Hi, we count stock in other companies' warehouses, and I'm tired of sending people up and down the aisles with hand scanners. I'd like us to build our own stock scanning robot, one that drives itself along the racks and reads the labels on both sides. We'd need about 30 a year. It has to read from floor level up to 2.1 m, with the rack face 1.2 m away, while rolling at 0.7 m/s or more. Some gaps are tight, so keep it under 450 mm wide and 2.1 m high, and let it turn round inside a 700 mm circle. The floors are level concrete, with worn dips up to 4 mm deep. People work in the same aisles, so it must stop for them by itself and have an emergency stop to ISO 13850.

It should run four hours on a charge, drawing 170 W on average, at 25.6 V like the rest of our kit. Our docks are already on site: two sprung contacts side by side, 54 mm between centres, 127 mm above the floor, standing 10 mm out of the dock, 29 V and 10 A. Two people lift the robot into a van, so no more than 60 kg. A technician must be able to change the battery with the robot standing on the floor. We also want to put other equipment on the same driving part later, up to 35 kg in place of the scanning gear, and any top has to fit any base without adjusting.

On money: aim for €35,000 a robot, sensors included, and no more than €20,000 for tooling in total. How it's made and who makes it is up to you.

**Design reasoning**

**What the brief fixes**

A tall, narrow machine has to carry its sensors high and still brake safely. I plan for 53 kg, of which 23 kg is the scanning tower. The heaviest case is the 30 kg base with 35 kg on it: 65 kg, or 638 N. Positions below are from the floor and from the drive axle.

**1. Turn about the middle**

Two driven wheels stand near mid-length, with castors in front and behind. The farthest corner of the nose is 133 mm out and 250 mm ahead, so the robot turns in 2 × √(133² + 250²) = 566 mm. Wheels near the tail would need only one pair of castors, but the nose would then swing more than 400 mm out, beyond the 700 mm circle.

**2. Drives that pass each other**

Each gearmotor, with brake and encoder, is 169 mm long. End to end they take 338 mm, and 91 mm more on each side for belt, bearings and wheel makes 520 mm. The limit is 450. So both lie behind the axle, one above the other, with their axes about 70 mm apart. Each drives its wheel by a 1:1 toothed belt over 112.5 mm. This leaves the front of the base for the battery.

- Speeding up 65 kg at 0.5 m/s² takes 33 N, and rolling at 2 % takes 13 N. On a 75 mm wheel radius that is 1.7 Nm a wheel, against 6 Nm rated and 12 Nm peak.
- 120 rpm on 150 mm wheels gives 0.94 m/s. The controller holds 0.8.
- A wheel carries about 159 N. It overhangs the outer 6002 bearing by 26.5 mm, with 40 mm between bearings, so that bearing sees 159 × 66.5 / 40 = 264 N from the wheel. The belt runs 24 mm from the inner bearing, so at peak torque it adds about 300 N (12 Nm / 23.9 mm × 24 / 40), besides its pretension.

**3. Keep the drive wheels loaded in a dip**

With all castors fixed to the chassis, a 4 mm dip would leave the drive wheels hanging. Springs would cure that, but would let the tower sway. Instead, a rocker links each drive wheel to the rear castor on its side. Its pivot is 60 mm behind the axle, so about 72 % of the weight rests on the pivots and 70 % of that on the drive wheels: half of the total.

With both wheels in a dip of depth d, the rockers turn against the chassis by d × (1/197 + 0.70/231). Their 2.5° stop is reached at 5.4 mm, or at 5.1 mm in reverse, when the castors have swung forward. Six supports with two rockers still leave one too many, so a dip under one side only can lift a front castor slightly.

Each rocker is two 11.5 mm aluminium plates, 31 mm apart, with the belt between them.

**4. Brake gently**

The centre of mass is estimated at 495 mm up and 5 mm ahead of the axle. Tipping over the front castors takes 9.81 × 166 / 495 = 3.3 m/s². The rear castors go light sooner, at an estimated 2.5. Speeding up rocks the body back about the rocker pivots from about 9.81 × 65 / 445 = 1.4. The driver therefore ramps down at 1.0 and speeds up at 0.5. In an emergency stop the brakes lock the wheels. With at most half the weight on them and a friction of 0.4 they slide at 2.0 or less; a floor with more grip is to be tested. So is an emergency stop in reverse, at up to 0.3 m/s, which can rock the body back.

**5. A welded steel box round a battery drawer**

Two folded 3 mm steel cheeks stand 168 mm apart, tied by floor, strap, shelf and bridge. Milled aluminium would be lighter, but cutting and folding sheet needs no tooling and little machine time, which suits the price. The battery lies in a pan that slides out forward once the side covers and nose are off, so the tower stays on.

Without outriggers nothing would catch the robot once it tips sideways. Two steel tubes, 20 × 20 × 2 mm, therefore run across under the floor, one ahead of the drive wheels and one behind, 440 mm over their plugs. They hang 8 mm above the ground, as their ends sink by 4 × (1/2 + 220/243) = 5.6 mm when one side stands in a 4 mm dip. All 638 N on one end, 133 mm outside the cheek, bend a tube with 85 Nm. At a section modulus of 0.69 cm³ that is 123 N/mm², about half the steel's yield. The shock of landing comes on top, and has to be worked out for tube and welds. The ends stand 22 mm out from the covers, so the scanner's field is set by their width.

**6. A joint that needs no adjusting**

The tower stands on an 8 mm flange with six M8 screws and two dowels. Two round holes with 0.03 mm of clearance would need the 248 mm between dowels repeated to a few hundredths. So one dowel has a reamed hole, and the other a slot that points at the first and takes up 1 mm each way. Power, data and stop circuit have three plugs that don't fit one another.

**7. Three views a side**

Cameras sit at 703, 1,230 and 1,647 mm. From 1.2 m the lowest must see 30° down to reach the floor, and the highest 21° up to reach 2.1 m, so lenses need a vertical field of about 61°. A 0.4 ms flash at 0.8 m/s smears the picture by 0.32 mm.

Two slotted aluminium uprights carry the sensors, the tower's computer and the ribs for the skin. A welded mast would fix every bracket for good; slots let a later sensor move, and spring pins set today's places.

**8. A skin within the tooling money**

Injection moulds for shells 900 mm tall would use up the tooling limit. The shells are vacuum formed from 3 mm ABS. Both upper ones are the same piece turned round, so four shells need three forms. Nose, tail and crown have undercuts and are printed in PETG without tools.

**9. Stopping, docking, cooling**

- A 270° safety scanner looks out of a slot between base and tower, which leaves it about 230°. An ultrasonic sensor watches the way back.
- Two stop buttons in one circuit sit at 1,330 mm, front and back, as one on the back alone would be out of reach for whoever the robot drives toward. Either drops the contactor and both spring brakes.
- The dock's contacts meet nickel-plated copper pads, 40 × 14 mm. Their block bears on the steel bridge, not on the cover. A diode keeps the pads dead when undocked.
- Two fans draw filtered air from the scanner's slot. It leaves through the crown and, in part, down through the base.

**10. Cables**

Leads pass the cheeks in rubber grommets, with loops for the rockers' swing. In the tower nearly all those that climb have a lane each, in saddles on the uprights.

**Making, at 30 a year**

- Chassis: laser cut, folded, welded together with the two sawn outriggers, powder coated. The pivot bosses are faced and reamed in line after welding, as one shaft runs through both.
- Rocker plates: laser-cut blanks, faced and bored in one set-up, so that bearing, pivot and motor seats agree.
- Axles and pivot shaft: turned and ground.
- Brackets, ribs, bands: folded or rolled aluminium sheet.
- Lenses and windows: routed or laser-cut acrylic.
- Bought: gearmotors, wheels, castors, battery, computers, sensors, connectors.

**Assembly**

1. Press nuts into the cheeks; weld and coat the chassis, and plug the outriggers.
2. Fit the pivot shaft and front castors. Build the rockers on the bench, slide them on and clip them.
3. Fit electronics, harness, contacts and scanner, then battery and nose.
4. Close the base with the deck.
5. Build the tower, lower it on to the dowels, bolt it and plug it in.
6. Slide in the computer tray from behind and fit the tail.
7. Fit buttons and warnings to the bands. Screw on bands and crown, then side shells and side covers.

**Check against the brief**

- Width 450 mm: met, 440 over the outriggers and about 396 over the covers. Height 2.1 m: met, 1,900. Turning circle 700 mm: met, 566.
- Speed 0.7 m/s: met, 0.8.
- Labels from floor to 2.1 m: to be tested, with the lenses chosen and the tower swaying as it drives. At 12 MP over 1.41 m a pixel covers 0.35 to 0.47 mm, depending on how the camera is turned, so the buyer must first name the labels' narrowest bar; fine ones need more pixels.
- Dips of 4 mm: met, up to 5.1 mm, when both sides dip together. One-sided dips are to be tested.
- Mass 60 kg: 53 estimated, without the low sensor, the larger battery and the tail's foot asked for below; to be weighed with them. A 35 kg top makes it 65 or more, so such a top must be unbolted and lifted into the van by itself.
- 170 W: an estimate, to be measured with the low sensor running. Four hours: 25.6 V × 30 Ah × 0.9 / 170 W = 4.1 h, so it hangs on that figure with little to spare. Only a new pack manages it: 29.5 Ah are needed, and 2 % of ageing falls short. A larger pack has to be found, with room and mass for it.
- 25.6 V and the dock: met. The pads lie at 127 mm, 54 mm apart, 6 mm inside the tail, so contacts standing 10 mm out are pressed in by 4. The charging lead is fused at 15 A, for 10.
- 35 kg centred on the base: met for motor torque (1.7 Nm of 6), for bearings (about 560 N, plus the belt's pretension, of some 2,800 N static) and for castors (0.28 × 638 / 2 = 89 N at rest, and 319 N with all the weight on one pair, of 392 N). Not shown for the belt and the gearbox's overhung shaft: the peak pull of 503 N, plus pretension, must be held against their makers' limits. Deck and chassis are to be tested, and stability checked for each new top.
- Any top on any base: met by hole and slot, with 1 mm of play each way along the slot and 9 mm holes for the M8 screws.
- Battery change on the floor: met, as the 134 mm pan slides out through the strap's 138 mm opening.
- Emergency stop to ISO 13850: to be tested, from the front button and from the back one, also with a hard press, as that on the front one can tip the robot back. Since 57 N may be enough (see below), the tail first needs a fixed foot behind its castors, which isn't in the model yet.
- Stopping for people: not met yet. The scanner looks out between 220 and 256 mm, so fork tines below that are seen only by the two front cameras, which aren't safety devices. Before release the nose needs a safety-rated sensor for that height, tied to the protective stop, and a slim one, as at most 29 mm lie between the nose's wall and the battery pan; it has to be tested on tines and on a person lying down, and may cost false stops in tight gaps. Which sensor fits there, and how it looks out through the nose, is still to be worked out; the model doesn't have it yet.
- €35,000 and €20,000 tooling: not costed; quotes for 30 a year are still to be had. Formed and printed skins, sheet-metal structure and repeated brackets serve them.

The main weakness is height on a narrow base: a sideways push of about 520 N × 0.13 m / 1.5 m = 45 N at 1.5 m starts to tip it. The lever is that short because each rocker shares its load with a rear castor near the middle. The outriggers touch the floor after a lean of 8 / (220 − 130) = 0.089, or 5°. By then the centre of mass has moved out by 0.089 × 495 = 44 mm, and from rest it would take 520 × (0.22 − 0.044) / 1.5 = 61 N to tip the robot further. But it lands on them moving, so a push that is held may need little more than the 45 N. Against a short shove they help more: it has to lift the centre of mass by 9.6 + √(176² + 505²) − 505 = 39 mm, where √(130² + 495²) − 495 = 17 mm would do without them. What the robot really takes has to be tested. From behind, 520 × 0.166 / 1.5 = 58 N still tips it over the front castors. From the front, a hand on the stop button rocks the body back about the rocker pivots from 520 × 0.065 / 1.28 = 26 N. The rockers' stops catch it after 2.5°, which moves the centre of mass back by 19 mm. From rest there, 520 × (0.164 − 0.019) / 1.33 = 57 N tips it over the rear castors if these have swung forward, and less may do when it lands on the stops moving. An adult of 75 kg, leaning with the body's weight 0.2 m ahead of the feet, pushes with 736 × 0.2 / 1.5 = 98 N. Leaning can therefore still topple it, and the tower carries a warning against it, front and back. That doesn't close the matter: to withstand it, the robot would need support 98 × 1.5 / 520 = 0.28 m out all round, more than 450 mm of width allows. The buyer has to be asked to allow a wider base, or feet that fold out when it stands.

design.py (build123d, millimetres) builds the pieces and their assembly, and ends with product, the parts list, where each made piece names the folder of its shop programs. Its other words: bodies: what moves as one, the first standing still; joins: how the copies of a body hold; joints: a tree, each at 0 in the pose drawn; stops: copies that meet at the end of a range; couples: gears, screws, belts and cables; rolls: how it runs on the floor; cables: drawn only; order: each copy with the way it comes from, and how far; show: about six seconds of the product at work; along: threaded on before the wire is fixed; yearly: how many are made in a year; spec: the ratings, loads, sizes and flows of such a product; drives: what moves each axis; tools: tool points with their payload. Part 1 of 4:

FILE: design.py
"""Warehouse stock scanning robot: a two-wheel driven base under a fixed sensor tower. The front is -y, the robot's left is +x."""

import math
from bisect import bisect
from functools import cache

from build123d import *


SIDES = (1, -1)  # left, right
FRONT, REAR = -1, 1
UP = (Align.CENTER, Align.CENTER, Align.MIN)
DOWN = (Align.CENTER, Align.CENTER, Align.MAX)
CLEAR = {3: 3.4, 4: 4.5, 5: 5.5, 6: 6.6, 8: 9, 10: 11}  # clearance holes, ISO 273 medium
PITCH = {3: 0.5, 4: 0.7, 5: 0.8, 6: 1, 8: 1.25, 10: 1.5}
CLINCH = {3: (4.2, 6.3, 1.5), 4: (5.4, 7.9, 2), 5: (6.4, 8.7, 2), 6: (8.7, 11, 4), 8: (10.5, 12.7, 5.5)}  # hole, body, height
SINK_BELOW = 0.15
EDGE_BREAK = 0.3  # on cut edges that a hand meets
BOARD_T = 1.6
FLIP = Rot(180, 0, 0)

# Tower skin
HEIGHT = 1900
WALL = 3
FOOT_Z = 268  # lower edge of the tower, ceiling of the lidar slot
SEAM_Z = 1172
SEAM_GAP = 2
BAND_HALF = 71  # where the side shells end
BAND_LAP = 14  # the band runs on under them
BAND_T, BAND_SUNK = 2, 3.8
COLUMN = 132  # half the length of the column
NOSE_Y, TAIL_Y, SNOUT_Y = 250, 207, 232
CROWN_R = 90
CROWN_Z = HEIGHT - CROWN_R
CROWN_FRONT_Z = 1692
FLARE = {FRONT: ([(COLUMN, 1075), (222, 580), (NOSE_Y, FOOT_Z)], (900, 2500)), REAR: ([(COLUMN, 1040), (TAIL_Y, FOOT_Z)], (1500,))}  # corners of the end faces, and their radii
DRAFT = math.tan(math.radians(3))
CORNER_R = 16
SHOULDER = [(FOOT_Z, 135, 153, 145), (400, 126, 147, 129), (520, 121, 141, 121), (720, 116, 131, 115), (950, 114, 123, 113), (1120, 113, 120, 113), (1200, 113, 120, 113)]  # z; x at the front corner, beside the rib, at the rear corner
RIB_X = 130  # the flat rib that carries the windows
RIB_FLAT, RIB_FOOT = 47, 69  # half widths
SCOOP_Z = (495, 410)  # the rib ends in a scoop
WINDOW_L, WINDOW_W = 268, 72
WINDOW_PITCH = 527
WINDOW_Z = [648 + k * WINDOW_PITCH for k in range(3)]
WINDOW_LAP, WINDOW_T = 7, 2
EDGE_SCREW_X = 78
EDGE_SUNK = (EDGE_SCREW_X - BAND_HALF) * DRAFT
EDGE_SCREW_Z = (733, 1233, 1707)
LUG, LUG_X, LUG_PLAY = (20, 44, 6), 98, 0.4  # wide, high, thick; hooks a lower shell's foot to the deck
PORT_Z, PORT_D = 1130, 14  # a camera in front, the start button behind
STOP_Z, LEGEND_D, LEGEND_T = 1330, 45, 0.5  # the emergency stops, at a hand's height on front and back (ISO 13850)
WARNING, WARNING_Z = (90, 50, 0.3), 1420  # labels against leaning, above the stops
VENT, VENT_PITCH, VENTS = (110, 5), 10, 8  # in the crown's flat top
PUCK_Z, PUCK_D, PUCK_H = 1592, 103, 72
HOOD_Z, HOOD_TILT, HOOD_FACE = 1706, 31, 100  # lower end, lean and length of the hood's face
HOOD_W, HOOD_ROOT_W, HOOD_HUMP = 38, 56, 31

# Base skin
SIDE_X = 198
SIDE_FLAT = 110  # half the length of the flat round the light ring
SIDE_BEND_R = 90
BODY_X = SIDE_X - WALL  # the black covers lie under the side covers
NOSE_X, TAIL_X = 133, 144
COVER_Y = 132  # where nose and tail end under them
SKIRT_Z, COVER_Z, SIDE_Z = 28, 54, 58  # lower edges of the nose and the snout, of the tail's corners, of the side covers
SLOT_Z = 206
CHIN_Z, CHIN = 100, 24
FRONT_CASTOR, REAR_CASTOR = (121.5, -190), (65, 178)
ARCH_R = 66  # the nose clears the front castors
SIDE_HOLE_Z, SIDE_HOLE_D = 115, 11
RING_Z, RING_OUT, RING_IN, SPOKE = 248, 84, 66, 4
LOBE_R = 94
BAR_L, BAR_W, BAR_STUB_X, BAR_STUB = 192, 10, 60, 16
BAR_Z = {FRONT: 154, REAR: 236}
SNOUT_X, SNOUT_Z, SNOUT_R = 92, 150, 15
TAIL_SCOOP = (99, 135, 180, 168)  # from x, to x, y of its back, z of its top
DOCK_Z, DOCK_L, DOCK_H, DOCK_SILL = 127, 136, 24, 16
RANGER_Z, SWITCH_D = 86, 16
SWITCH_X, SWITCH_Z = 117, 138  # isolator in the left scoop, brake release in the right one
TAIL_SCREWS, TAIL_BORE = [(133, 255, 0), (66, 191, 2.5)], 8.5  # x, z and how deep each pair is sunk
SIDE_SCREW = {FRONT: (75, 165), REAR: (43, 153)}  # along the slanted side, and height
BAR_BOSS_X, BAR_BOSS_DROP, BAR_BOSS_H = (-90, 0, 90), 15, 8
RING_POST_R, RING_POST_H, RING_FLANGE, LENS_PLAY = 75, 8, 7, 1.2
NOSE_POSTS = [(s * 70, y) for s in SIDES for y in (-212, -160)]
NOSE_BORE = (8, 4.5)  # for their screws' heads, in the floor of the slot
LINER_Y, LINER_T = -134, 1.5
LIDAR_Y, LIDAR_W = -195, 60
SHELF_Z, SHELF_T = 160, 3
RAIL_Y, RAIL_T, RAIL_H, TRAY_RAIL_H = 182, 4, 17, 22
DEPTH_CAMERA = (25, 90, 25)  # across, long, deep
DEPTH_SCREW_PITCH = 45

# Chassis
STEEL_T, FLOOR_T, EAR_T = 3, 4, 3  # EAR_T: the mounting flange of a bought unit
FLOOR_Z = SKIRT_Z + FLOOR_T  # top of the floor plate
CHEEK_X = 84  # inner faces
CHEEK_OUT = CHEEK_X + STEEL_T
CHEEK_FRONT = LINER_Y + SHELF_T
SHELF_FRONT = -228
FLOOR_Y, FLOOR_X = (-208, 90), (62, CHEEK_OUT + 4)  # its ends; half widths between the front castors and behind them
OUTRIGGER, OUTRIGGER_X, OUTRIGGER_Y = (20, 2), 220, (-105, 86)  # square tube and its wall; half the width over the plugs; ahead of the drive wheels and behind them
PLUG_HEAD, PLUG_L = 3, 10
CHEEK_NOSE = -216
CASTOR_SEAT = (138, -166)  # a front castor's bracket reaches so far out and back
BRIDGE_Y, BRIDGE_Z = (180, 209), (102, 150)
GROMMET_HOLE, LEAD_HOLE, FAN_LEAD_HOLE = 25, 13, 7
WAYS = {"front low": (-22, 185), "front high": (-22, 240), "rear low": (158, 178), "rear high": (158, 236)}  # y, z; where cables pass both cheeks
HARNESS_Y, HARNESS_Z, BREAK_OUT_Y = (112, 25), 224, -44  # two P-clips hold the leads that pass over the right rocker
BUNDLE, BUNDLE_R = ("left encoder", "left brake", "computer", "charge plus", "charge minus", "ranger", "release"), 3.5  # the first lies in the middle, the others round it
P_CLIP_D, P_CLIP_W, P_CLIP_T, P_CLIP_BEND = 10, 15, 1, 1.5  # the bundle; the band's width, thickness and bend
P_CLIP_HX, P_CLIP_END, P_CLIP_LEGS = 14.5, 22, 2.2  # from the bundle's axis to the screw and to the legs' end; over both legs
P_CLIP_LINER, P_CLIP_LIP, P_CLIP_WIDE, P_CLIP_RUN, P_CLIP_ARC = 1.8, 0.8, 17.4, 5.65, 284  # the rubber: inside and outside the band, wide, along the lower leg, round the loop
P_CLIP_AXIS = P_CLIP_D / 2 + P_CLIP_LINER + P_CLIP_T
M6_WASHER = (12, 6.4, 1.6)  # ISO 7089
DECK_T, DECK_X = 5, 174
DECK_Z = FOOT_Z + DECK_T
DECK_SCREWS = [(s * 107, y) for s in SIDES for y in (-110, 25, 160)]
FAN_AT, FAN_SIZE, FAN_T, FAN_PITCH = [(s * 50, -182) for s in SIDES], 80, 25, 71.5
FAN_LEAD_Y, FILTER_T = -125.5, 3
SOCKET_AT, SOCKET_D = (0, -22), 20  # the tower's power
M12_AT, M12_TAIL = {"Data": (14, 20), "Stop": (-14, 20)}, 16  # IEC 61076-2, each with a coding of its own
BATTERY, BATTERY_Y, PAN_T = (128, 240, 120), -95, 2
BATTERY_PLUG, BATTERY_PLUG_AT = (36, 28, 12), (36, 78)  # wide, high, deep; x and z on the front of the pack
PAN_EAR = (100, 82)  # x, z
STRAP_Y, STRAP_GAP = (-24, 16), 138  # the battery slides through under it
PADS, PAD, PAD_T = [(s * 44, y) for y in (-185, -9) for s in SIDES], (30, 26), 8
IMU_Y = -9
TRAY_Z, TRAY_T, TRAY_FRONT, TRAY_X, TRAY_LIP_X = 206, 3, 40, 80, 50
TRAY_SCREW_X, LEDGE = 36, (16, 152)
POWER_BOARD, POWER_BOARD_YZ, POWER_BOARD_LIFT = (140, 84), (-84, 184), 12
POWER_PLUGS = {"battery": (50, 33), "computer": (27, 33), "data": (-13, 33), "tower": (-32, 33), "rear bar": (-52, 33), "safety": (-52, -33), "right ring": (-34, -33),
               "right fan": (-16, -33), "left fan": (16, -33), "left ring": (34, -33), "front bar": (52, -33)}
DRIVER_PLUGS = {"plus": (-40, -2), "minus": (-40, -28), "safety": (0, -2), "right motor": (0, -28), "bus": (40, -2), "left motor": (40, -28)}
RELAY_PLUGS = {name: (x, 40 - 16 * k) for x, names in ((-24, ("computer", "release", "ranger", "left encoder", "left brake", "right brake")),
                                                       (24, ("supply", "driver", "buttons", "right encoder", "lidar", "coil"))) for k, name in enumerate(names)}
COMPUTER, COMPUTER_Y = (112, 104, 36), 98
COMPUTER_PORTS = {"inertial": -45, "lidar": -30, "safety": -15, "tower": 0, "driver": 15, "board": 30, "supply": 45}  # they face the tail
LIDAR_H, LEVELLER_H, LIDAR_PLATE_T = 86, 10, 3
LEVELLER_FREE = 12  # the rubber is drawn at its free length; the levelling screws squeeze it to LEVELLER_H
LEVELLERS = [(41, -20), (-41, -20), (0, 44)]  # from the lidar's axis
LIDAR_SCREWS = [(s * 22, 0) for s in SIDES]
CONTACT, CONTACT_X, CONTACT_SUNK = (40, 14, 4), 27, 2
BLOCK_T, BLOCK_SCREW_X, BLOCK_BORE = 15, 58, (8, 5)
CONTACT_SLEEVE, CONTACT_COLLAR = (8, BLOCK_T - CONTACT_SUNK), (12, 5)
BRIDGE_WINDOW, BRIDGE_WINDOW_RISE = (96, 24), 3.5
LUG_T, LOCK_T = 1.6, 0.9  # a ring terminal's palm; spring washer DIN 127 B

# Running gear
WHEEL_D, WHEEL_W, WHEEL_X = 150, 35, 150  # WHEEL_X: its inner face
AXLE_Z = WHEEL_D / 2
AXLE_D, AXLE_COLLAR, AXLE_LEAD_IN, SPACER_D, SPACER_BORE = 15, 4, 0.8, 20, 15.2
WASHER_D, WASHER_T = 22, 4
BEARING_D, BEARING_W, BEARING_SHOULDER = 32, 9, 27  # 6002
BEARING_SEAT, FLOATING_SEAT, BEARING_FLOAT = BEARING_D - 0.02, BEARING_D + 0.02, 0.5  # N7 in an inner plate; G7 and deeper in an outer one
ROCKER_X, ROCKER_T, ROCKER_GAP = 94, 11.5, 31
ROCKER_STOCK = 12  # the plates are faced, as their thickness sets the end play on the pivot
ROCKER_OUT = ROCKER_X + 2 * ROCKER_T + ROCKER_GAP
ROCKER_SWING = (-4, 2.5)  # with the wheel on a hump, and in a dip
PIVOT, PIVOT_D, BUSH_D = (60, 50), 12, 14  # y, z; so near the axle that the drive wheels carry half the weight
PIVOT_BOSS_D, PIVOT_BOSS_L, PIVOT_SHIM, END_PLAY = 22, 14, (24, 1.5), 0.2
STOP_PIN, STOP_D, STOP_L = (-36, 92), 16, 10.5
STOP_SLEEVE, STOP_PLAY = (9, 6.2), 1  # outside and bore; room on each side of the buffer
ROCKER_POSTS, POST_D, SPIGOT_D, SPIGOT_L, SPIGOT_PLAY = [(-38, 58), (154, 100)], 16, 12, 4, 0.02
CASTOR_D, CASTOR_W, CASTOR_H, CASTOR_TRAIL = 50, 48, 61, 19
CASTOR_BLOCK, CASTOR_EDGE = (47, 26), 12  # long, high; from the stem to its inner and its rear side
CASTOR_SCREW_Y, CASTOR_THREAD = (151, 165), 15
BELT_PITCH, BELT_TEETH, BELT_W, PULLEY_TEETH, PULLEY_L = 5, 75, 15, 30, 28  # HTD 5M
BELT_SPAN = (BELT_TEETH - PULLEY_TEETH) * BELT_PITCH / 2
BELT_RISE = {1: 18, -1: 54}  # degrees; both drives lie behind the axle, the right one over the left
SHIM = (ROCKER_GAP - PULLEY_L) / 2
OUTLET_TURN = {1: -90, -1: 180}  # of each gearmotor on its four screws, so that its leads come out free
GEAR_RATIO, GEAR_D, GEAR_PILOT, GEAR_PCD, GEAR_SHAFT = 25, 60, 40, 70, 14
GEAR_FLANGE_D, GEAR_L, MOTOR_L, BRAKE_L, ENCODER_L = 80, 62, 66, 25, 16
TENSION, KEY_WAY = 2, 8  # the gearbox slides so far each way; holes for a hexagon key
CAM_D, CAM_T, CAM_THROW, CAM_LEVER = 16, 4, 3, 24
KEY_W, KEY_L, KEY_DEPTH = 5, 25, 3  # DIN 6885 A

# Tower frame
FLANGE = (220, 240, 8)
FLANGE_Z = DECK_Z + FLANGE[2]
TOWER_SCREWS = [(x, end * 108) for end in (FRONT, REAR) for x in (-70, 0, 70)]
GUSSET_SCREW_X, GUSSET_T, GUSSET_NUT_Z = 35, 3, (330, 420)
DOWELS, DOWEL_D, DOWEL_SLIP = [(s * 95, -s * 80) for s in SIDES], 8, 8.03
DOWEL_SLOT, DOWEL_LEAD_IN = (10, 8.06), 0.5  # long, wide
PROFILE, PROFILE_LIP, UPRIGHT_Y, UPRIGHT_L = 40, 4.5, 70, 1530  # slot 8
UPRIGHT_OUT = UPRIGHT_Y + PROFILE / 2
TOP_Z, TOP_T, ANTENNA_X = FLANGE_Z + UPRIGHT_L, 3, 30
BRACKET_T = 2
RIB_HALF, RIB_NUT_Z = 22, (-42, -66)  # half the height of the flange behind the band; screws, from its middle
BAND_RIB_Z = 1470
BAND_SCREW, BAND_SCREW_PROUD = (76.5, 13), 0.3  # x, and along the band from an edge screw; it lies under the shell
PIN_D, PIN_L, PIN_PROUD, PIN_SLIP, PIN_OFF = 3, 10, 3, 3.1, 7.5  # spring pins ISO 8752 in the uprights' lips, so far beside a slot
RIB_PIN_Z, BRACKET_PIN_Y, PUCK_PIN_Z = (-35, -73), 12, 62
PORT_SCREW_X, PORT_LIFT = 27, 6
PUCK_SEAT, PUCK_NUT_Z, PUCK_BRACKET_T = 125.5, 72, 3
PUCK_THREAD, PUCK_PITCH, PUCK_THREAD_L, PUCK_SCREW_L = 6.35, 1.27, 7.1, 9.5  # 1/4-20 UNC
PUCK_PINS, PUCK_PIN_D = [(0, s * 44.45) for s in SIDES], 4
PIN_GRIP = 0.03  # a hole that holds a dowel is reamed so much under size
PLATE_Z, LIGHT_DRIVER_Z, PLATE_T, PLATE_NUT_Z = 440, 910, 3, 75
PLATE_SCREWS = [(x, y) for x in (-42, 42) for y in (-60, 60)]
UNIT_CASE, PORT_ROWS, PORT_COLUMNS = (110, 104), (11, 23, 35), (-36, -12, 12, 36)  # of the units on those plates
INTERFACE, INTERFACE_Z, INTERFACE_EAR = (70, 38, 28), 1420, 45
SENSOR_H, SENSOR_RISE = 200, 52
LENS_Y, LENS_D, LENS_L, DEPTH_Y = 55, 30, 50, -50
GASKET_T, DEPTH_LIFT = 4, 23
DEPTH_LENSES, DEPTH_OPENING = (-32, -17, 4, 33), 17  # colour camera, imager, projector, imager
CAMERA_SCREWS = [(s * 16, LENS_Y + s * 16) for s in SIDES]
LIGHT_BOARD, LIGHT_LIFT, LED_R = (64, 76), 25, 23
LIGHT_POSTS = [(s * 27, -s * 31) for s in SIDES]
LIGHT_PLUG, RING_PLUG, BAR_PLUG = (10, -31), (0, -66), (73, -15)
CLIP_Z, CLIP = (740, 1090, 1310, 1540), (40, 24, 14)  # wide, out from the upright, along it
LANE_X, LANE_Y = 6, (30, 35.5, 41)  # each lead has a lane of its own through the clips


def lerp(rows, at, column=1):
    """The value in that column of a table, on straight lines between its rows."""
    k = min(max(bisect([r[0] for r in rows], at), 1), len(rows) - 1)
    a, b = rows[k - 1], rows[k]
    return a[column] + (b[column] - a[column]) * (at - a[0]) / (b[0] - a[0])


def ease(t):
    t = min(max(t, 0), 1)
    return t * t * (3 - 2 * t)


def rounded_path(points, radii):
    """A line through the points with its corners rounded, each by its own radius."""
    points, edges = [Vector(p) for p in points], []
    last = points[0]
    for before, corner, after, r in zip(points, points[1:], points[2:], radii):
        a, b = (before - corner).normalized(), (after - corner).normalized()
        half = math.radians(a.get_angle(b)) / 2
        start, end = corner + a * (r / math.tan(half)), corner + b * (r / math.tan(half))
        edges += [Edge.make_line(last, start), Edge.make_three_point_arc(start, corner + (a + b).normalized() * (r / math.sin(half) - r), end)]
        last = end
    return Wire([*edges, Edge.make_line(last, points[-1])])


def shifted(points, radii, by):
    """The corners and radii of that line, moved to its left."""
    points = [Vector(p) for p in points]
    ways = [(b - a).normalized() for a, b in zip(points, points[1:])]
    lefts = [Vector(-w.Y, w.X) for w in ways]
    moves = [lefts[0], *((a + b) / (1 + a.dot(b)) for a, b in zip(lefts, lefts[1:])), lefts[-1]]
    return [p + m * by for p, m in zip(points, moves)], [r - by * math.copysign(1, a.cross(b).Z) for r, a, b in zip(radii, ways, ways[1:])]


def strip(points, radii, t, gap=0):
    """The section of a bent sheet that lies to the left of that line (to its right if t is negative)."""
    near, far = (rounded_path(*shifted(points, radii, d)) for d in (gap, gap + t))
    face = Face(Wire([*near.edges(), Edge.make_line(near @ 1, far @ 1), *far.edges(), Edge.make_line(far @ 0, near @ 0)]))
    return face if face.normal_at().Z > 0 else -face


def folded(points, t, r=None):
    """The same for sheet metal, with one inside radius at all bends."""
    ways = [Vector(b) - Vector(a) for a, b in zip(points, points[1:])]
    return strip(points, [(r or abs(t)) + abs(t) * (a.cross(b).Z * t > 0) for a, b in zip(ways, ways[1:])], t)


def seat(at, axis, x_dir=None):
    """A place whose z points along axis."""
    return (Plane(at, x_dir, axis) if x_dir else Plane(at, z_dir=axis)).location


def drill(places, d, depth, above=0):
    """Plain holes, down each place's z."""
    with Locations(*[p * Pos(0, 0, above) for p in places]):
        Cylinder(d / 2, depth + above, align=DOWN, mode=Mode.SUBTRACT)


def countersink(places, d, depth):
    """Holes for ISO 10642 screws, whose heads come to lie SINK_BELOW under each place."""
    drill(places, CLEAR[d], depth, 1)
    r = 1.12 * d + SINK_BELOW
    with Locations(*[p * Pos(0, 0, 0.5) for p in places]):
        Cone(d / 2, r + 0.5, r + 0.5 - d / 2, align=DOWN, mode=Mode.SUBTRACT)


def tapped(place, d, depth):
    """A blind thread, with the tap drill's hole running on under it."""
    core = d - PITCH[d]
    drill([place], d, depth)
    drill([place], core, depth + 4 * PITCH[d])
    with Locations(place * Pos(0, 0, -depth - 4 * PITCH[d])):
        Cone(0, core / 2, 0.3 * core, align=DOWN, mode=Mode.SUBTRACT)


@cache
def end_line(end):
    """The outline of the front or the rear, as rows of z and distance from the middle."""
    corners, radii = FLARE[end]
    line = rounded_path([(COLUMN, SEAM_Z + 50), *corners], radii)
    return [(p.Y, p.X) for p in line.positions([1 - k / 200 for k in range(201)])]


def end_depth(end, z):
    return lerp(end_line(end), z)


def end_lean(end, z):
    return (end_depth(end, z - 2) - end_depth(end, z + 2)) / 4


def end_seat(end, x, z, sunk=0):
    """A place on the front or rear face, sunk in from it, with z outward and y upward."""
    out = Vector(0, end, end_lean(end, z)).normalized()
    return seat(Vector(x, end * end_depth(end, z), z) - out * sunk, out, (-end, 0, 0))


def shoulder(z, column):
    return sum(lerp(SHOULDER, z + dz, column) for dz in range(-60, 61, 10)) / 13


def side_x(y, z):
    """How far the side of the lower shell stands out: a crowned shoulder, swelling to the light ring, with the flat rib let in."""
    end = REAR if y > 0 else FRONT
    corner, inner = shoulder(z, 2 + end), shoulder(z, 2)
    across = abs(y) / end_depth(end, z)
    x = corner + (inner - corner) * (1 - across ** 2) / 0.75 * (0.75 + 0.25 * ease((z - 500) / 500))
    r = math.hypot(y, z - RING_Z)
    upward = (max(z - RING_Z, 0) / r) ** 2 if r else 0
    reach = end_depth(end, FOOT_Z) * (1 - upward) + 290 * upward
    flat = SIDE_FLAT * (1 - upward) + LOBE_R * upward
    u = math.log1p(math.exp((r - flat) / 6)) * 6 / (reach - flat)
    fade = math.log1p(math.exp((1 - u) * 25)) / 25
    x += (SIDE_X + 3 * upward - x) * fade ** (1 + 1.8 * upward)
    pivot = WINDOW_Z[0] - (WINDOW_L - WINDOW_W) / 2
    below = max(pivot - z, 0)
    flat, foot = math.hypot(y / RIB_FLAT, below / (pivot - SCOOP_Z[0])), math.hypot(y / RIB_FOOT, below / (pivot - SCOOP_Z[1]))
    return RIB_X + (x - RIB_X) * (ease((flat - 1) * foot / (flat - foot)) if flat > 1 else 0)


def shell_section(z, wall, rim):
    """A level section of the lower shell, or of the room a wall inside it, from x = rim outward."""

    def point(y):
        slope = math.hypot(side_x(y + 1, z) - side_x(y - 1, z), side_x(y, z + 1) - side_x(y, z - 1)) / 2
        return Vector(side_x(y, z) - wall * math.hypot(1, slope), y, z)

    def curve(ys, steps):
        ways = [(point(ys[k] + 0.1) - point(ys[k] - 0.1)) * (5 * (ys[j] - ys[i]) / (steps[j] - steps[i])) for k, i, j in ((0, 0, 1), (-1, -2, -1))]
        return Edge.make_spline([point(y) for y in ys], ways, parameters=steps, scale=False)

    halves = {}
    for end in (FRONT, REAR):
        depth = end_depth(end, z) - wall * math.hypot(1, end_lean(end, z))
        flange = lambda x: Vector(x, end * (depth - (x - BAND_HALF) * DRAFT), z)
        last = end_depth(end, z) - CORNER_R - 2
        beside = [RIB_FLAT - 2 + 4 * k for k in range(8)]
        ys = beside + [beside[-1] + (last - beside[-1]) * t for t in (0.06, 0.14, 0.24, 0.36, 0.5, 0.66, 0.83, 1)]
        side = curve([end * y for y in ys], [*range(8), 8.2, 9.8, 11.8, 14.2, 17, 20.2, 23.6, 27])
        way = side % 1
        corner = flange((side @ 1).X + way.X / abs(way.Y) * (depth - last))
        start = flange(corner.X - CORNER_R + wall)
        halves[end] = [side, Edge.make_bezier(side @ 1, corner, start, weights=[1, 0.75 - 0.03 * wall, 1]), Edge.make_line(start, flange(rim))]
    middle = curve([(RIB_FLAT - 2) * k / 4 for k in range(-4, 5)], list(range(9)))
    return Wire([Edge.make_line(halves[REAR][2] @ 1, halves[FRONT][2] @ 1), *[e.reversed() for e in halves[FRONT][::-1]], middle, *halves[REAR]])


@cache
def lower_body(wall, rim):
    levels = [*range(FOOT_Z - 14, 560, 14), 570, 590, 615, *range(645, SEAM_Z + 20, 30)]
    return Solid.make_loft([shell_section(z, wall, rim) for z in levels])


@cache
def upper_body(wall, rim):
    """The upper shell as a solid, or the room a wall inside it, from x = rim outward."""
    corner, inner = SHOULDER[-1][1:3]
    rib_top = WINDOW_Z[2] + (WINDOW_L - WINDOW_W) / 2
    rows = [(rim, COLUMN + (BAND_HALF - rim) * DRAFT), (corner, COLUMN - (corner - BAND_HALF) * DRAFT), (inner, RIB_FOOT - 5), (RIB_X, RIB_FLAT + 5), (RIB_X, 0)]
    rows, radii = shifted(rows, (CORNER_R, 12, 12), -wall)
    with BuildPart() as body:
        for k, row in enumerate(rows[:4]):
            top, r = (HEIGHT - COLUMN + row.Y, CROWN_R - COLUMN + row.Y) if k < 2 else (rib_top + row.Y - 1, row.Y - 1)
            with BuildSketch(Plane.YZ.offset(row.X if k else rim)) as outline:
                with Locations((0, SEAM_Z - 40)):
                    Rectangle(2 * row.Y, top - SEAM_Z + 40, align=(Align.CENTER, Align.MIN))
                fillet(outline.vertices().group_by(Axis.Y)[-1], r)
        loft(ruled=True)
        for row, r in zip(rows[1:4], radii):
            fillet([e for e in body.edges() if all(abs(v.X - row.X) < 0.01 for v in e.vertices()) and e.center().Z > SEAM_Z], r)
    return body.part


def window_outline(grow=0):
    SlotOverall(WINDOW_L + 2 * grow, WINDOW_W + 2 * grow, rotation=90)


def edge_seats(levels, sides=(1,), ends=(FRONT, REAR), sunk=0):
    return [end_seat(end, s * EDGE_SCREW_X, z, sunk) for z in levels for end in ends for s in sides]


@cache
def make_upper_shell():
    with BuildPart() as shell:
        add(upper_body(0, BAND_HALF))
        add(upper_body(WALL, BAND_HALF - 2), mode=Mode.SUBTRACT)
        split(bisect_by=Plane.XY.offset(SEAM_Z + SEAM_GAP / 2))
        with BuildSketch(Plane.YZ.offset(RIB_X + 1)):
            with Locations(*[(0, z) for z in WINDOW_Z[1:]]):
                window_outline()
        extrude(amount=-WALL - 2, mode=Mode.SUBTRACT)
        countersink(edge_seats(EDGE_SCREW_Z[1:], sunk=EDGE_SUNK), 3, WALL + 2)
    return shell.part


@cache
def make_left_lower_shell():
    with BuildPart() as shell:
        add(lower_body(0, BAND_HALF))
        with Locations((0, 0, FOOT_Z)):
            Box(600, 600, SEAM_Z - SEAM_GAP / 2 - FOOT_Z, align=UP, mode=Mode.INTERSECT)
        add(lower_body(WALL, BAND_HALF - 2), mode=Mode.SUBTRACT)
        with BuildSketch(Plane.YZ.offset(SIDE_X + 10)):
            with Locations(*[(0, z) for z in WINDOW_Z[:2]]):
                window_outline()
            with Locations((0, RING_Z)):
                Circle(LOBE_R + 1)
        extrude(amount=RIB_X - SIDE_X - 20, mode=Mode.SUBTRACT)
        countersink(edge_seats(EDGE_SCREW_Z[:1], sunk=EDGE_SUNK), 3, WALL + 2)
    return shell.part


def make_right_lower_shell():
    with BuildPart() as shell:
        add(mirror(make_left_lower_shell(), Plane.YZ, mode=Mode.PRIVATE))
    return shell.part


@cache
def make_window():
    """Bonded to the inside of the shell."""
    with BuildPart() as window:
        with BuildSketch():
            window_outline(WINDOW_LAP)
        extrude(amount=WINDOW_T)
    return window.part


def lug_seat(side, end):
    """On the inside of a lower shell's flange, with z inward and y upward."""
    z = FOOT_Z + 0.8 + LUG[1] / 2
    inward = -Vector(side * DRAFT, end, end_lean(end, z)).normalized()
    depth = end_depth(end, z) - WALL * math.hypot(1, end_lean(end, z)) - (LUG_X - BAND_HALF) * DRAFT
    return seat(Vector(side * LUG_X, end * depth, z) + inward * 0.1, inward, Vector(0, 0, 1).cross(inward))


def make_shell_lug():
    """Bonded into the shell; it drops into a notch in the deck's edge."""
    with BuildPart() as lug:
        with BuildSketch() as outline:
            Rectangle(*LUG[:2])
            chamfer(outline.vertices(), 1.5)
        extrude(amount=LUG[2])
    return lug.part


def band_seats(end, levels, sunk):
    """Where screws hold a band or the crown to the ribs; the top rear rib is turned over."""
    return [end_seat(end, s * BAND_SCREW[0], z, sunk) * Pos(0, BAND_SCREW[1] * (-1 if (end, z) == (REAR, EDGE_SCREW_Z[2]) else 1)) for z in levels for s in SIDES]


BAND_HEAD = BAND_SUNK - BAND_SCREW_PROUD  # how far the heads of those screws lie under the skin
START_SEAT = end_seat(REAR, 0, PORT_Z, BAND_SUNK)
LEGEND_SEATS, WARNING_SEATS = ({end: end_seat(end, 0, z, BAND_SUNK) for end in (FRONT, REAR)} for z in (STOP_Z, WARNING_Z))


def band(end, top):
    corners, radii = FLARE[end]
    levels = [z for z in EDGE_SCREW_Z if z < top]
    with BuildPart() as panel:
        with BuildSketch(Plane.YZ):
            add(strip([(end * y, z) for y, z in [(COLUMN, top), *corners[:-1], (end_depth(end, FOOT_Z + 0.6), FOOT_Z + 0.6)]], radii, -end * BAND_T, -end * BAND_SUNK))
        extrude(amount=BAND_HALF + BAND_LAP, both=True)
        drill(edge_seats(levels, SIDES, [end]), 4, 10)
        countersink(band_seats(end, levels, BAND_HEAD - SINK_BELOW), 3, 10)
        z, d = (PORT_Z, PORT_D) if end == FRONT else (PUCK_Z, PUCK_D + 2)
        drill([end_seat(end, 0, z)], d, 10)
        drill([LEGEND_SEATS[end]], SWITCH_D + 0.2, 10, 1)
        if end == REAR:
            drill([START_SEAT], SWITCH_D + 0.2, 10, 1)
            with BuildSketch(Plane(end_seat(end, 0, PUCK_Z - PUCK_D / 2 - 10))):  # way out for the puck's lead
                SlotOverall(56, 20, rotation=90)
            extrude(amount=-10, mode=Mode.SUBTRACT)
    return panel.part


def make_front_band():
    return band(FRONT, CROWN_FRONT_Z - 0.5)


def make_rear_band():
    return band(REAR, CROWN_Z - 4.5)


def make_lean_warning():
    """Bonded to each band."""
    with BuildPart() as label:
        with BuildSketch():
            RectangleRounded(*WARNING[:2], 4)
        extrude(amount=WARNING[2])
    return label.part


HOOD = seat((0, -COLUMN, HOOD_Z), (0, -math.cos(math.radians(HOOD_TILT)), -math.sin(math.radians(HOOD_TILT))), (1, 0, 0)) * Pos(0, HOOD_FACE / 2)  # middle of the hood's face
HOOD_CAMERA = HOOD * Pos(0, 0, -DEPTH_CAMERA[2] - 0.5)


def depth_screws(place, under):
    return [place * Pos(0, s * DEPTH_SCREW_PITCH / 2, -under) * FLIP for s in SIDES]


def make_crown():
    """The black band over the top, flush with the shells, with the hood of the obstacle camera."""
    arch = [(-COLUMN, CROWN_FRONT_Z), (-COLUMN, HEIGHT), (COLUMN, HEIGHT), (COLUMN, CROWN_Z - 4)]
    tip, hump = ((HOOD * Pos(0, HOOD_FACE / 2, z)).position for z in (0, -HOOD_HUMP))
    with BuildPart() as hood:
        with BuildSketch(Plane.YZ) as side:
            Polygon((2 - COLUMN, HOOD_Z - 2 / math.tan(math.radians(HOOD_TILT))), (2 - COLUMN, hump.Z - 4), (hump.Y, hump.Z), (tip.Y, tip.Z), align=None)
            fillet(side.vertices().sort_by(Axis.Y)[-1], 18)
            fillet(side.vertices().sort_by(Axis.X)[0], 3)
        extrude(amount=HOOD_ROOT_W, both=True)
        with BuildSketch(Plane.XY.offset(CROWN_FRONT_Z)):
            Polygon((HOOD_ROOT_W / 2, 2 - COLUMN), (-HOOD_ROOT_W / 2, 2 - COLUMN), (-HOOD_W / 2, tip.Y), (HOOD_W / 2, tip.Y), align=None)
        extrude(amount=HEIGHT - CROWN_FRONT_Z, mode=Mode.INTERSECT)
        fillet([e for e in hood.edges() if abs(e.center().X) > 1 and e.center().Y < -COLUMN], 2.5)
    with BuildPart() as crown:
        for half, t, gap in ((BAND_HALF - 0.5, BAND_SUNK + 1, 0), (BAND_HALF + BAND_LAP, BAND_T, BAND_SUNK)):
            with BuildSketch(Plane.YZ):
                add(strip(arch, (CROWN_R, CROWN_R), -t, -gap))
            extrude(amount=half, both=True)
        add(hood.part)
        with BuildSketch(HOOD_CAMERA * Pos(0, 0, -WALL)):  # the pocket's back
            SlotOverall(DEPTH_CAMERA[1] + 6, DEPTH_CAMERA[0] + 6, rotation=90)
        extrude(amount=DEPTH_CAMERA[2])
        with BuildSketch(HOOD_CAMERA):
            SlotOverall(DEPTH_CAMERA[1] + 0.8, DEPTH_CAMERA[0] + 0.8, rotation=90)
        extrude(amount=40, mode=Mode.SUBTRACT)
        drill(depth_screws(HOOD_CAMERA, WALL), CLEAR[3], WALL + 1, 1)
        drill(depth_screws(HOOD_CAMERA, 40), 8, 40 - WALL)
        drill([HOOD_CAMERA], 14, 30)
        drill(edge_seats(EDGE_SCREW_Z[2:], SIDES, [FRONT]), 4, 10)
        countersink(band_seats(FRONT, EDGE_SCREW_Z[2:], BAND_HEAD - SINK_BELOW), 3, 10)
        with BuildSketch(Plane.XY.offset(HEIGHT)):  # the cooling air leaves here
            with GridLocations(0, VENT_PITCH, 1, VENTS):
                SlotOverall(*VENT)
        extrude(amount=-10, mode=Mode.SUBTRACT)
    return crown.part


BODY_PLAN = [(NOSE_X, -NOSE_Y), (BODY_X, -SIDE_FLAT), (BODY_X, SIDE_FLAT), (TAIL_X, TAIL_Y)]


def slant(end, side=1):
    """The slanted side of the nose or the tail: x runs from the flat toward that end, y is up."""
    tip, root = (Vector(side * x, y) for x, y in (BODY_PLAN[:2] if end == FRONT else BODY_PLAN[:1:-1]))
    along = (tip - root).normalized()
    return Plane(root, along, along.cross(Vector(0, 0, 1)))


def side_seat(end, side=1, out=0):
    plane = slant(end, side)
    return seat(plane.from_local_coords(SIDE_SCREW[end]), plane.z_dir * end * side) * Pos(0, 0, out)


def ring_arcs(play=0):
    """The four lit arcs of a ring, between its spokes."""
    with BuildSketch() as arcs:
        Circle(RING_OUT - play)
        Circle(RING_IN + play, mode=Mode.SUBTRACT)
        for turn in (45, -45):
            Rectangle(3 * RING_OUT, SPOKE + 2 * play, rotation=turn, mode=Mode.SUBTRACT)
        fillet(arcs.vertices(), 2 - play)
    return arcs.sketch


@cache
def make_left_side_cover():
    with BuildPart() as cover:
        with BuildSketch(Plane.XY.offset(SIDE_Z)):
            add(strip(BODY_PLAN, (SIDE_BEND_R - WALL,) * 2, -WALL))
        extrude(amount=RING_Z + LOBE_R + 1 - SIDE_Z)
        with BuildSketch(Plane.YZ.offset(SIDE_X + 1)) as face:
            Rectangle(NOSE_Y + 10, SLOT_Z - 1, align=(Align.MAX, Align.MIN))
            Rectangle(TAIL_Y + 10, FOOT_Z - 1, align=(Align.MIN, Align.MIN))
            with Locations((0, RING_Z)):
                Circle(LOBE_R)
            fillet([v for v in face.vertices() if abs(v.Y - SLOT_Z + 1) < 0.1 and -LOBE_R < v.X < 0], 14)
            add(Pos(0, RING_Z) * ring_arcs(), mode=Mode.SUBTRACT)
            with Locations((0, SIDE_HOLE_Z)):
                Circle(SIDE_HOLE_D / 2, mode=Mode.SUBTRACT)
        extrude(amount=-SIDE_X, mode=Mode.INTERSECT)
        for end, sweep in ((FRONT, [(-25, SIDE_Z), (140, SLOT_Z - 1)]), (REAR, [(-22, SIDE_Z), (74, 140), (103, FOOT_Z - 1)])):
            with BuildSketch(slant(end)):  # the lower edge sweeps up to each end
                with BuildLine():
                    edge = Polyline(sweep[-1], (sweep[-1][0], FOOT_Z + 5), (170, FOOT_Z + 5), (170, 0), (sweep[0][0], 0), sweep[0])
                    way = (1, 0)
                    for a, b in zip(sweep, sweep[1:]):
                        way = TangentArc(a, b, tangent=way) % 1
                make_face()
            extrude(amount=25, both=True, mode=Mode.SUBTRACT)
            drill([side_seat(end, out=WALL)], CLEAR[4], WALL + 1, 1)
    return cover.part


def make_right_side_cover():
    with BuildPart() as cover:
        add(mirror(make_left_side_cover(), Plane.YZ, mode=Mode.PRIVATE))
    return cover.part


def ring_posts():
    return [Rot(0, 0, 45 + 90 * k) * Pos(RING_POST_R, 0) for k in range(4)]


def make_ring_lens():
    """Opal arcs on a flange that is bonded behind the side cover."""
    with BuildPart() as lens:
        with BuildSketch():
            Circle(RING_OUT + 6)
            Circle(RING_IN - 6, mode=Mode.SUBTRACT)
        extrude(amount=-RING_FLANGE)
        extrude(ring_arcs(LENS_PLAY), WALL)
        drill(ring_posts(), 3, RING_FLANGE, WALL)
    return lens.part


def bar_outline(play=0):
    with BuildSketch() as bar:
        SlotOverall(BAR_L - 2 * play, BAR_W - 2 * play)
        with Locations(*[(s * BAR_STUB_X, -BAR_STUB / 2) for s in SIDES]):
            SlotCenterToCenter(BAR_STUB, BAR_W - 1 - 2 * play, rotation=90)
    return bar.sketch


def make_bar_lens():
    with BuildPart() as lens:
        extrude(bar_outline(0.2), -WALL)
    return lens.part


def bar_seat(end):
    return seat((0, -NOSE_Y if end == FRONT else TAIL_Y, BAR_Z[end]), (0, end, 0), (-end, 0, 0))


def bar_bosses(end):
    return [bar_seat(end) * Pos(x, -BAR_BOSS_DROP, -WALL - BAR_BOSS_H) * FLIP for x in BAR_BOSS_X]


def cover_plan(end, wall, radius):
    """The plan of the nose or the tail, open toward the wheels."""
    (x, y), root = BODY_PLAN[0 if end == FRONT else 3], (BODY_X, end * SIDE_FLAT)
    points = [root, (x, y), (-x, y), (-root[0], root[1])]
    line = rounded_path(*shifted(points, (radius, radius), end * wall))
    return Face(Wire([*line.edges(), Edge.make_line(line @ 1, line @ 0)]))


def cover_fittings(end):
    """The light bar's window and the bosses for heat-set inserts, on the nose or the tail."""
    with Locations(*bar_bosses(end)):
        Cylinder(4.5, BAR_BOSS_H + 1, align=DOWN)
    with Locations(*[side_seat(end, s, -1) for s in SIDES]):
        Cylinder(6, 10, align=DOWN)
    drill(bar_bosses(end), 4, 7)
    drill([side_seat(end, s) for s in SIDES], 5, 9, 1)
    extrude(bar_seat(end) * Pos(0, 0, 1) * bar_outline(), -WALL - 1.01, mode=Mode.SUBTRACT)


LINER_PLAN = [(4 - BODY_X, 1 - LOBE_R), (-124, LINER_Y), (124, LINER_Y), (BODY_X - 4, 1 - LOBE_R)]


def nose_body(wall):
    side = [(0, SLOT_Z), (-NOSE_Y - 0.01, SLOT_Z), (-NOSE_Y - 0.01, CHIN_Z), (CHIN - NOSE_Y, SKIRT_Z)]
    line = rounded_path(*shifted(side, (9, 40), wall))
    with BuildPart() as body:
        extrude(cover_plan(FRONT, wall, 22), SLOT_Z + 5, dir=(0, 0, 1))
        with BuildSketch(Plane.YZ):
            low = SKIRT_Z - wall - 0.01
            foot = line @ 1 + (line % 1) * ((low - (line @ 1).Y) / (line % 1).Y)
            add(Face(Wire([*line.edges()[:-1], *Wire.make_polygon([line.edges()[-1] @ 0, foot, (0, low), line @ 0], close=False).edges()])))
        extrude(amount=SIDE_X + 5, both=True, mode=Mode.INTERSECT)
    return body.part


def make_nose_cover():
    """Its top is the floor of the lidar slot."""
    outer, inner = nose_body(0), nose_body(WALL)
    with BuildPart() as nose:
        add(outer)
        split(bisect_by=Plane.XZ.offset(COVER_Y))
        add(inner, mode=Mode.SUBTRACT)
        with Locations((0, -COVER_Y, SLOT_Z)):
            Box(2 * (BODY_X - 10), COVER_Y - LOBE_R + 5, WALL, align=(Align.CENTER, Align.MIN, Align.MAX))
        with BuildSketch(Plane.XY.offset(SLOT_Z)):  # it slides on round the lidar and the chassis
            RectangleRounded(LIDAR_W + 4, 2 * (LIDAR_W / 2 + 2 - LIDAR_Y), 8)
            Rectangle(190, 2 * (1 - LINER_Y))
            Polygon(*[(x, y + LINER_T) for x, y in LINER_PLAN], (LINER_PLAN[-1][0], 0), (LINER_PLAN[0][0], 0), align=None)
        extrude(amount=-WALL, mode=Mode.SUBTRACT)
        with Locations(*[(s * FRONT_CASTOR[0], FRONT_CASTOR[1], 0) for s in SIDES]):
            Sphere(ARCH_R, mode=Mode.SUBTRACT)
        with Locations(*[(x, y, SHELF_Z + SHELF_T) for x, y in NOSE_POSTS]):
            Cone(6, 8, SLOT_Z - SHELF_Z - SHELF_T - 1, align=UP)
        for d, depth in (NOSE_BORE, (CLEAR[4] + 0.3, SLOT_Z - SHELF_Z)):
            drill([Pos(x, y, SLOT_Z) for x, y in NOSE_POSTS], d, depth)
        cover_fittings(FRONT)
    return nose.part


def tail_body(wall):
    x0, x1, back, top = TAIL_SCOOP
    wide, narrow = [(140, COVER_Y + 18), (140, 170), (SNOUT_X, SNOUT_Y)], [(x0 - 1, COVER_Y + 18), (x0 - 1, 200), (SNOUT_X, SNOUT_Y)]
    with BuildPart() as snout:
        for z, half in ((SKIRT_Z - wall, wide), (COVER_Z + 1, wide), (106, narrow), (200, narrow)):
            points = half + [(-x, y) for x, y in half[::-1]]
            points = [(p.X, p.Y - 10 * bool(wall) * (k in (0, 5))) for k, p in enumerate(shifted(points, (), wall)[0])]
            with BuildSketch(Plane.XY.offset(z)) as section:
                Polygon(*points, align=None)
                fillet(section.vertices().group_by(Axis.Y)[-1], SNOUT_R - wall)
        loft(ruled=True)
        with BuildSketch(Plane.YZ):  # its roof slopes up to the tail's face
            add(strip([(SNOUT_Y - 50, SNOUT_Z + 60), (SNOUT_Y + 0.01, SNOUT_Z), (SNOUT_Y + 0.01, 0)], (SNOUT_R + 5,), 60, -wall))
        extrude(amount=SIDE_X, both=True, mode=Mode.SUBTRACT)
    with BuildPart() as body:
        extrude(Pos(0, 0, COVER_Z) * cover_plan(REAR, wall, 7), FOOT_Z - 0.5 - COVER_Z + wall, dir=(0, 0, 1))
        with BuildSketch(Plane.XZ.offset(wall - back)):
            with Locations(*[(s * (x0 + x1) / 2, 0) for s in SIDES]):
                SlotOverall(2 * (top + wall), x1 - x0 + 2 * wall, rotation=90)
        extrude(amount=-60, mode=Mode.SUBTRACT)
        add(snout.part)
    return body.part


def tail_screw_seats(sunk=True):
    return [seat((s * x, TAIL_Y - deep * sunk, z), (0, 1, 0)) for x, z, deep in TAIL_SCREWS for s in SIDES]


def switch_seat(side):
    return seat((side * SWITCH_X, TAIL_SCOOP[2], SWITCH_Z), (0, 1, 0), (1, 0, 0))


RANGER_SEAT = seat((0, SNOUT_Y, RANGER_Z), (0, 1, 0), (1, 0, 0))


def make_tail_cover():
    """With the snout that meets the dock, and a scoop on each side of it."""
    outer, inner = tail_body(0), tail_body(WALL)
    with BuildPart() as tail:
        add(outer)
        split(bisect_by=Plane.XZ.offset(-COVER_Y), keep=Keep.BOTTOM)
        add(inner, mode=Mode.SUBTRACT)
        with Locations(*[p * Pos(0, 0, -1) for p in tail_screw_seats(False)]):
            Cylinder(6.5, TAIL_Y - 1 - RAIL_Y - RAIL_T, align=DOWN)
        drill(tail_screw_seats(False), CLEAR[4], 30, 1)
        drill(tail_screw_seats()[2:], TAIL_BORE, 0, WALL)
        for wall, out, mode in ((WALL, -1, Mode.ADD), (0, 1, Mode.SUBTRACT)):  # the dock's slot, lined with a sill
            with BuildSketch(Plane.XZ.offset(-SNOUT_Y - out)):
                with Locations((0, DOCK_Z)):
                    RectangleRounded(DOCK_L + 2 * wall, DOCK_H + 2 * wall, 2 + wall)
            extrude(amount=DOCK_SILL + out, mode=mode)
        drill([RANGER_SEAT, *[switch_seat(s) for s in SIDES]], SWITCH_D + 0.4, WALL + 1, 1)
        cover_fittings(REAR)
    return tail.part


def make_slot_liner():
    """The back wall of the lidar slot."""
    with BuildPart() as liner:
        with BuildSketch(Plane.XY.offset(SLOT_Z + 0.5)):
            add(folded(LINER_PLAN, -LINER_T))
        extrude(amount=FOOT_Z - SLOT_Z - 1)
        drill(liner_seats(), CLEAR[4], LINER_T)
    return liner.part


def liner_seats():
    return [seat((s * 66, LINER_Y - LINER_T, (SLOT_Z + FOOT_Z) / 2), (0, -1, 0)) for s in SIDES]


# Chassis: laser-cut steel, folded and welded


def on_cheek(side, y, z):
    """A place on a cheek's outer face, with x along the robot and y up."""
    return seat((side * CHEEK_OUT, y, z), (side, 0, 0), (0, side, 0))


FUSE_EARS = [(-27, 0), (27, 0)]
CHEEK_UNITS = {  # what hangs on the cheeks, and its screws
    "Motor driver": (on_cheek(1, 68, 214), [(x, y) for x in (-62, 62) for y in (-32, 32)]),
    "Safety relay": (on_cheek(-1, -84, 188), [(-26, 58), (26, -58)]),
    "Contactor": (on_cheek(1, -98, 84), FUSE_EARS),
    "Fuse holder": (on_cheek(1, -168, 132), FUSE_EARS),
    "Board fuse": (on_cheek(1, -168, 100), FUSE_EARS),
    "Charge guard": (on_cheek(-1, -168, 116), FUSE_EARS),
}
POWER_BOARD_AT = on_cheek(1, *POWER_BOARD_YZ) * Pos(0, 0, POWER_BOARD_LIFT - STEEL_T) * Rot(0, 0, -90)  # behind the left side cover


def cheek_grommets():
    return [on_cheek(s, *way) for s in SIDES for way in WAYS.values()]


def unit_screws(rise=0):
    return [place * Pos(x, y, rise) for place, holes in CHEEK_UNITS.values() for x, y in holes]


def p_clip_seats():
    """On the right cheek, with x up toward the screw."""
    return [seat((-CHEEK_OUT, y, HARNESS_Z), (-1, 0, 0), (0, 0, 1)) for y in HARNESS_Y]


def p_clip_screws(rise=0):
    return [place * Pos(P_CLIP_HX, 0, rise) for place in p_clip_seats()]


def board_holes():
    return [(x * (POWER_BOARD[0] / 2 - 5), y * (POWER_BOARD[1] / 2 - 5)) for x in (-1, 0, 1) for y in SIDES]


def travel(point):
    """y and z of a point on a rocker, at both ends of its swing."""
    return [Vector(PIVOT) + (Vector(point) - Vector(PIVOT)).rotate(Axis.Z, angle) for angle in ROCKER_SWING]


def on_belt(side, along, across=0):
    """y and z of a point so far from the axle toward the motor, and beside that line."""
    point = Vector(along, side * across).rotate(Axis.Z, BELT_RISE[side])
    return point.X, AXLE_Z + point.Y


def make_floor_plate():
    """The battery's pan slides on it."""
    half = [(FLOOR_X[0], FLOOR_Y[0]), (FLOOR_X[0], CHEEK_FRONT - 4), (FLOOR_X[1], CHEEK_FRONT - 4), (FLOOR_X[1], FLOOR_Y[1])]
    with BuildPart() as floor:
        with BuildSketch(Plane.XY.offset(SKIRT_Z)) as plan:
            Polygon(*half, *[(-x, y) for x, y in half[::-1]], align=None)
            fillet(plan.vertices(), 4)
            with Locations((0, BATTERY_Y)):
                RectangleRounded(BATTERY[0] - 44, BATTERY[1] - 60, 12, mode=Mode.SUBTRACT)
        extrude(amount=FLOOR_T)
    return floor.part


def make_outrigger():
    """A square tube across under the floor; its ends catch the robot when it is shoved sideways."""
    wide, wall = OUTRIGGER
    with BuildPart() as tube:
        with BuildSketch():
            RectangleRounded(wide, wide, 1.5 * wall)
            RectangleRounded(wide - 2 * wall, wide - 2 * wall, wall / 2, mode=Mode.SUBTRACT)
        extrude(amount=OUTRIGGER_X - PLUG_HEAD, both=True)
    return tube.part


def make_outrigger_plug():
    wide, wall = OUTRIGGER
    with BuildPart() as plug:
        case((wide, wide, PLUG_HEAD), 1.5 * wall)
        case((wide - 2 * wall, wide - 2 * wall, PLUG_L), wall / 2, -PLUG_L)
        fillet(plug.edges().group_by(Axis.Z)[-1], 1)
    return plug.part

def cheek(side):
    """The left drive passes through a bay in the lower edge, the right one through a window."""
    bay = [(66, 88), (66, 128), (88, 150), (126, 150), (148, 128), (148, BRIDGE_Z[0])] if side > 0 else [(136, BRIDGE_Z[0])]
    outline = [(CHEEK_FRONT, FLOOR_Z), (FLOOR_Y[1] - 6, FLOOR_Z), (FLOOR_Y[1] - 6, CASTOR_H), *bay, *[(BRIDGE_Y[1], z) for z in BRIDGE_Z], (RAIL_Y, 170), (RAIL_Y, FOOT_Z + 1),
               (CHEEK_FRONT, FOOT_Z + 1), (CHEEK_FRONT, SHELF_Z), (CHEEK_NOSE, SHELF_Z), (CHEEK_NOSE, CASTOR_H), (-146, CASTOR_H)]
    with BuildPart() as plate:
        with BuildSketch(Plane.XZ):
            add(folded([(side * CHEEK_X, FLOOR_Z), (side * CHEEK_X, FOOT_Z), (side * 122, FOOT_Z)], -side * STEEL_T))
        extrude(amount=NOSE_Y, both=True)
        with BuildSketch(Plane.YZ):
            Polygon(*outline, align=None)
            if side < 0:
                a, b = travel(on_belt(side, BELT_SPAN))
                SlotCenterPoint((a + b) / 2, b, GEAR_D + 12, mode=Mode.SUBTRACT)
            a, b = travel(STOP_PIN)
            SlotCenterPoint((a + b) / 2, b - (b - a).normalized() * (STOP_PLAY - 0.03), STOP_D + 2 * STOP_PLAY, mode=Mode.SUBTRACT)
            with Locations(PIVOT):
                Circle(PIVOT_BOSS_D / 2 + 0.2, mode=Mode.SUBTRACT)
        extrude(amount=SIDE_X, both=True, mode=Mode.INTERSECT)
        drill([on_cheek(side, *way) for way in WAYS.values()], GROMMET_HOLE, STEEL_T)
        drill([p for p in unit_screws() if p.position.X * side > 0], CLINCH[4][0], STEEL_T)
        drill([Pos(x, y, FOOT_Z) for x, y in DECK_SCREWS if x * side > 0], CLINCH[6][0], STEEL_T)
        if side > 0:
            drill([POWER_BOARD_AT * Pos(x, y) for x, y in board_holes()], CLINCH[3][0], POWER_BOARD_LIFT)
        else:
            drill(p_clip_screws(), CLINCH[6][0], STEEL_T)
    return plate.part


def make_left_cheek():
    return cheek(1)


def make_right_cheek():
    return cheek(-1)


def pan_seats():
    return [seat((s * PAN_EAR[0], CHEEK_NOSE, PAN_EAR[1]), (0, -1, 0)) for s in SIDES]


@cache
def make_left_castor_bracket():
    """The seat of a front castor; its leg braces it up to the shelf, and takes the battery pan's screw."""
    with BuildPart() as bracket:
        with BuildSketch(Plane.YZ.offset(CHEEK_OUT)):
            add(folded([(CHEEK_NOSE, SHELF_Z), (CHEEK_NOSE, CASTOR_H), (CASTOR_SEAT[1], CASTOR_H)], STEEL_T))
        extrude(amount=CASTOR_SEAT[0] - CHEEK_OUT)
        with BuildSketch(Plane.XZ):
            Polygon((CASTOR_SEAT[0], CASTOR_H + 12), (CASTOR_SEAT[0], SHELF_Z), (CHEEK_OUT + 8, SHELF_Z), (PAN_EAR[0] + 10, PAN_EAR[1] + 14), align=None)
        extrude(amount=NOSE_Y, mode=Mode.SUBTRACT)
        drill([Pos(*FRONT_CASTOR, CASTOR_H + STEEL_T)], 10.5, STEEL_T)
        drill(pan_seats()[:1], CLINCH[4][0], STEEL_T)
    return bracket.part


def make_right_castor_bracket():
    with BuildPart() as bracket:
        add(mirror(make_left_castor_bracket(), Plane.YZ, mode=Mode.PRIVATE))
    return bracket.part


def make_pivot_boss():
    """Its shoulder is the rocker's thrust face; face and bore are cut after welding."""
    with BuildPart() as boss:
        Cylinder(BOSS_SHOULDER[0] / 2, BOSS_SHOULDER[1], align=UP)
        Cylinder(PIVOT_BOSS_D / 2, PIVOT_BOSS_L, align=DOWN)
        Cylinder(PIVOT_D / 2, 3 * PIVOT_BOSS_L, mode=Mode.SUBTRACT)
        chamfer(boss.edges().group_by(Axis.Z)[0] + boss.edges().group_by(Axis.Z)[-1], 0.5)
        drill([BOSS_SCREW], 5, PIVOT_BOSS_D / 2)
    return boss.part


BOSS_SHOULDER = (PIVOT_BOSS_D + 4, ROCKER_X - PIVOT_SHIM[1] - END_PLAY / 2 - CHEEK_OUT)
BOSS_SCREW = seat((0, PIVOT_BOSS_D / 2, -9), (0, 1, 0))
LIDAR_GROMMET = seat((0, LINER_Y, 190), (0, -1, 0))


def make_front_shelf():
    """Carries the lidar and the nose; its upturned back is the front bulkhead."""
    with BuildPart() as shelf:
        with BuildSketch(Plane.YZ):
            add(folded([(SHELF_FRONT, SHELF_Z), (CHEEK_FRONT, SHELF_Z), (CHEEK_FRONT, FOOT_Z - 2)], SHELF_T))
        extrude(amount=CHEEK_OUT + 5, both=True)
        drill([Pos(x, y, SHELF_Z + SHELF_T) for x, y in NOSE_POSTS], CLINCH[4][0], SHELF_T)
        drill(leveller_seats(SHELF_Z + SHELF_T), 4, SHELF_T)
        drill([p * Pos(0, 0, -LINER_T) for p in liner_seats()], CLINCH[4][0], SHELF_T)
        drill([LIDAR_GROMMET], GROMMET_HOLE, SHELF_T)
    return shelf.part


def leveller_seats(z):
    return [Pos(x, LIDAR_Y + y, z) for x, y in LEVELLERS]


DOCK = seat((0, BRIDGE_Y[1], DOCK_Z), (0, 1, 0), (-1, 0, 0))


def make_rear_bridge():
    """The dock pushes on its upturned end; the contacts' studs and terminals pass its window."""
    with BuildPart() as bridge:
        with BuildSketch(Plane.YZ):
            add(folded([(BRIDGE_Y[0], BRIDGE_Z[0]), (BRIDGE_Y[1], BRIDGE_Z[0]), (BRIDGE_Y[1], BRIDGE_Z[1])], STEEL_T))
        extrude(amount=CHEEK_X, both=True)
        with BuildSketch(Plane(DOCK * Pos(0, BRIDGE_WINDOW_RISE))):
            RectangleRounded(*BRIDGE_WINDOW, 4)
        extrude(amount=-STEEL_T, mode=Mode.SUBTRACT)
        drill([DOCK * Pos(s * BLOCK_SCREW_X, 0) for s in SIDES], CLINCH[4][0], STEEL_T)
    return bridge.part


def rail(half, height, threads):
    with BuildPart() as bar:
        with BuildSketch():
            RectangleRounded(2 * half, height, 4)
            with Locations(*[(s * x, 0) for x in threads for s in SIDES]):
                Circle(2, mode=Mode.SUBTRACT)
        extrude(amount=RAIL_T)
    return bar.part


def make_rear_rail():
    return rail(TAIL_SCREWS[0][0] + 10, RAIL_H, [TAIL_SCREWS[0][0]])


def make_tray_rail():
    """Takes the tray's screws, and the lower ones of the tail."""
    return rail(CHEEK_OUT + 4, TRAY_RAIL_H, [TAIL_SCREWS[1][0], TRAY_SCREW_X])


def make_tray_ledge():
    with BuildPart() as ledge:
        Box(*LEDGE, STEEL_T, align=DOWN)
    return ledge.part


IMU_AT = Pos(0, IMU_Y, SHELF_Z + STEEL_T) * Rot(0, 0, 90)


def imu_holes():
    return [(0, s * 17) for s in SIDES]


def make_battery_strap():
    """Ties the cheeks over the axles. Its legs guide the battery's pan, and it carries the inertial sensor."""
    top = SHELF_Z + STEEL_T
    with BuildPart() as strap:
        with BuildSketch(Plane.YZ):
            add(folded([(STRAP_Y[0], top), (STRAP_Y[1], top), (STRAP_Y[1], FLOOR_Z)], -STEEL_T))
        extrude(amount=CHEEK_X, both=True)
        with Locations((0, STRAP_Y[1], 0)):
            Box(STRAP_GAP, 6 * STEEL_T, top, align=UP, mode=Mode.SUBTRACT)
        drill([IMU_AT * Pos(x, y) for x, y in imu_holes()], CLINCH[3][0], STEEL_T)
    return strap.part
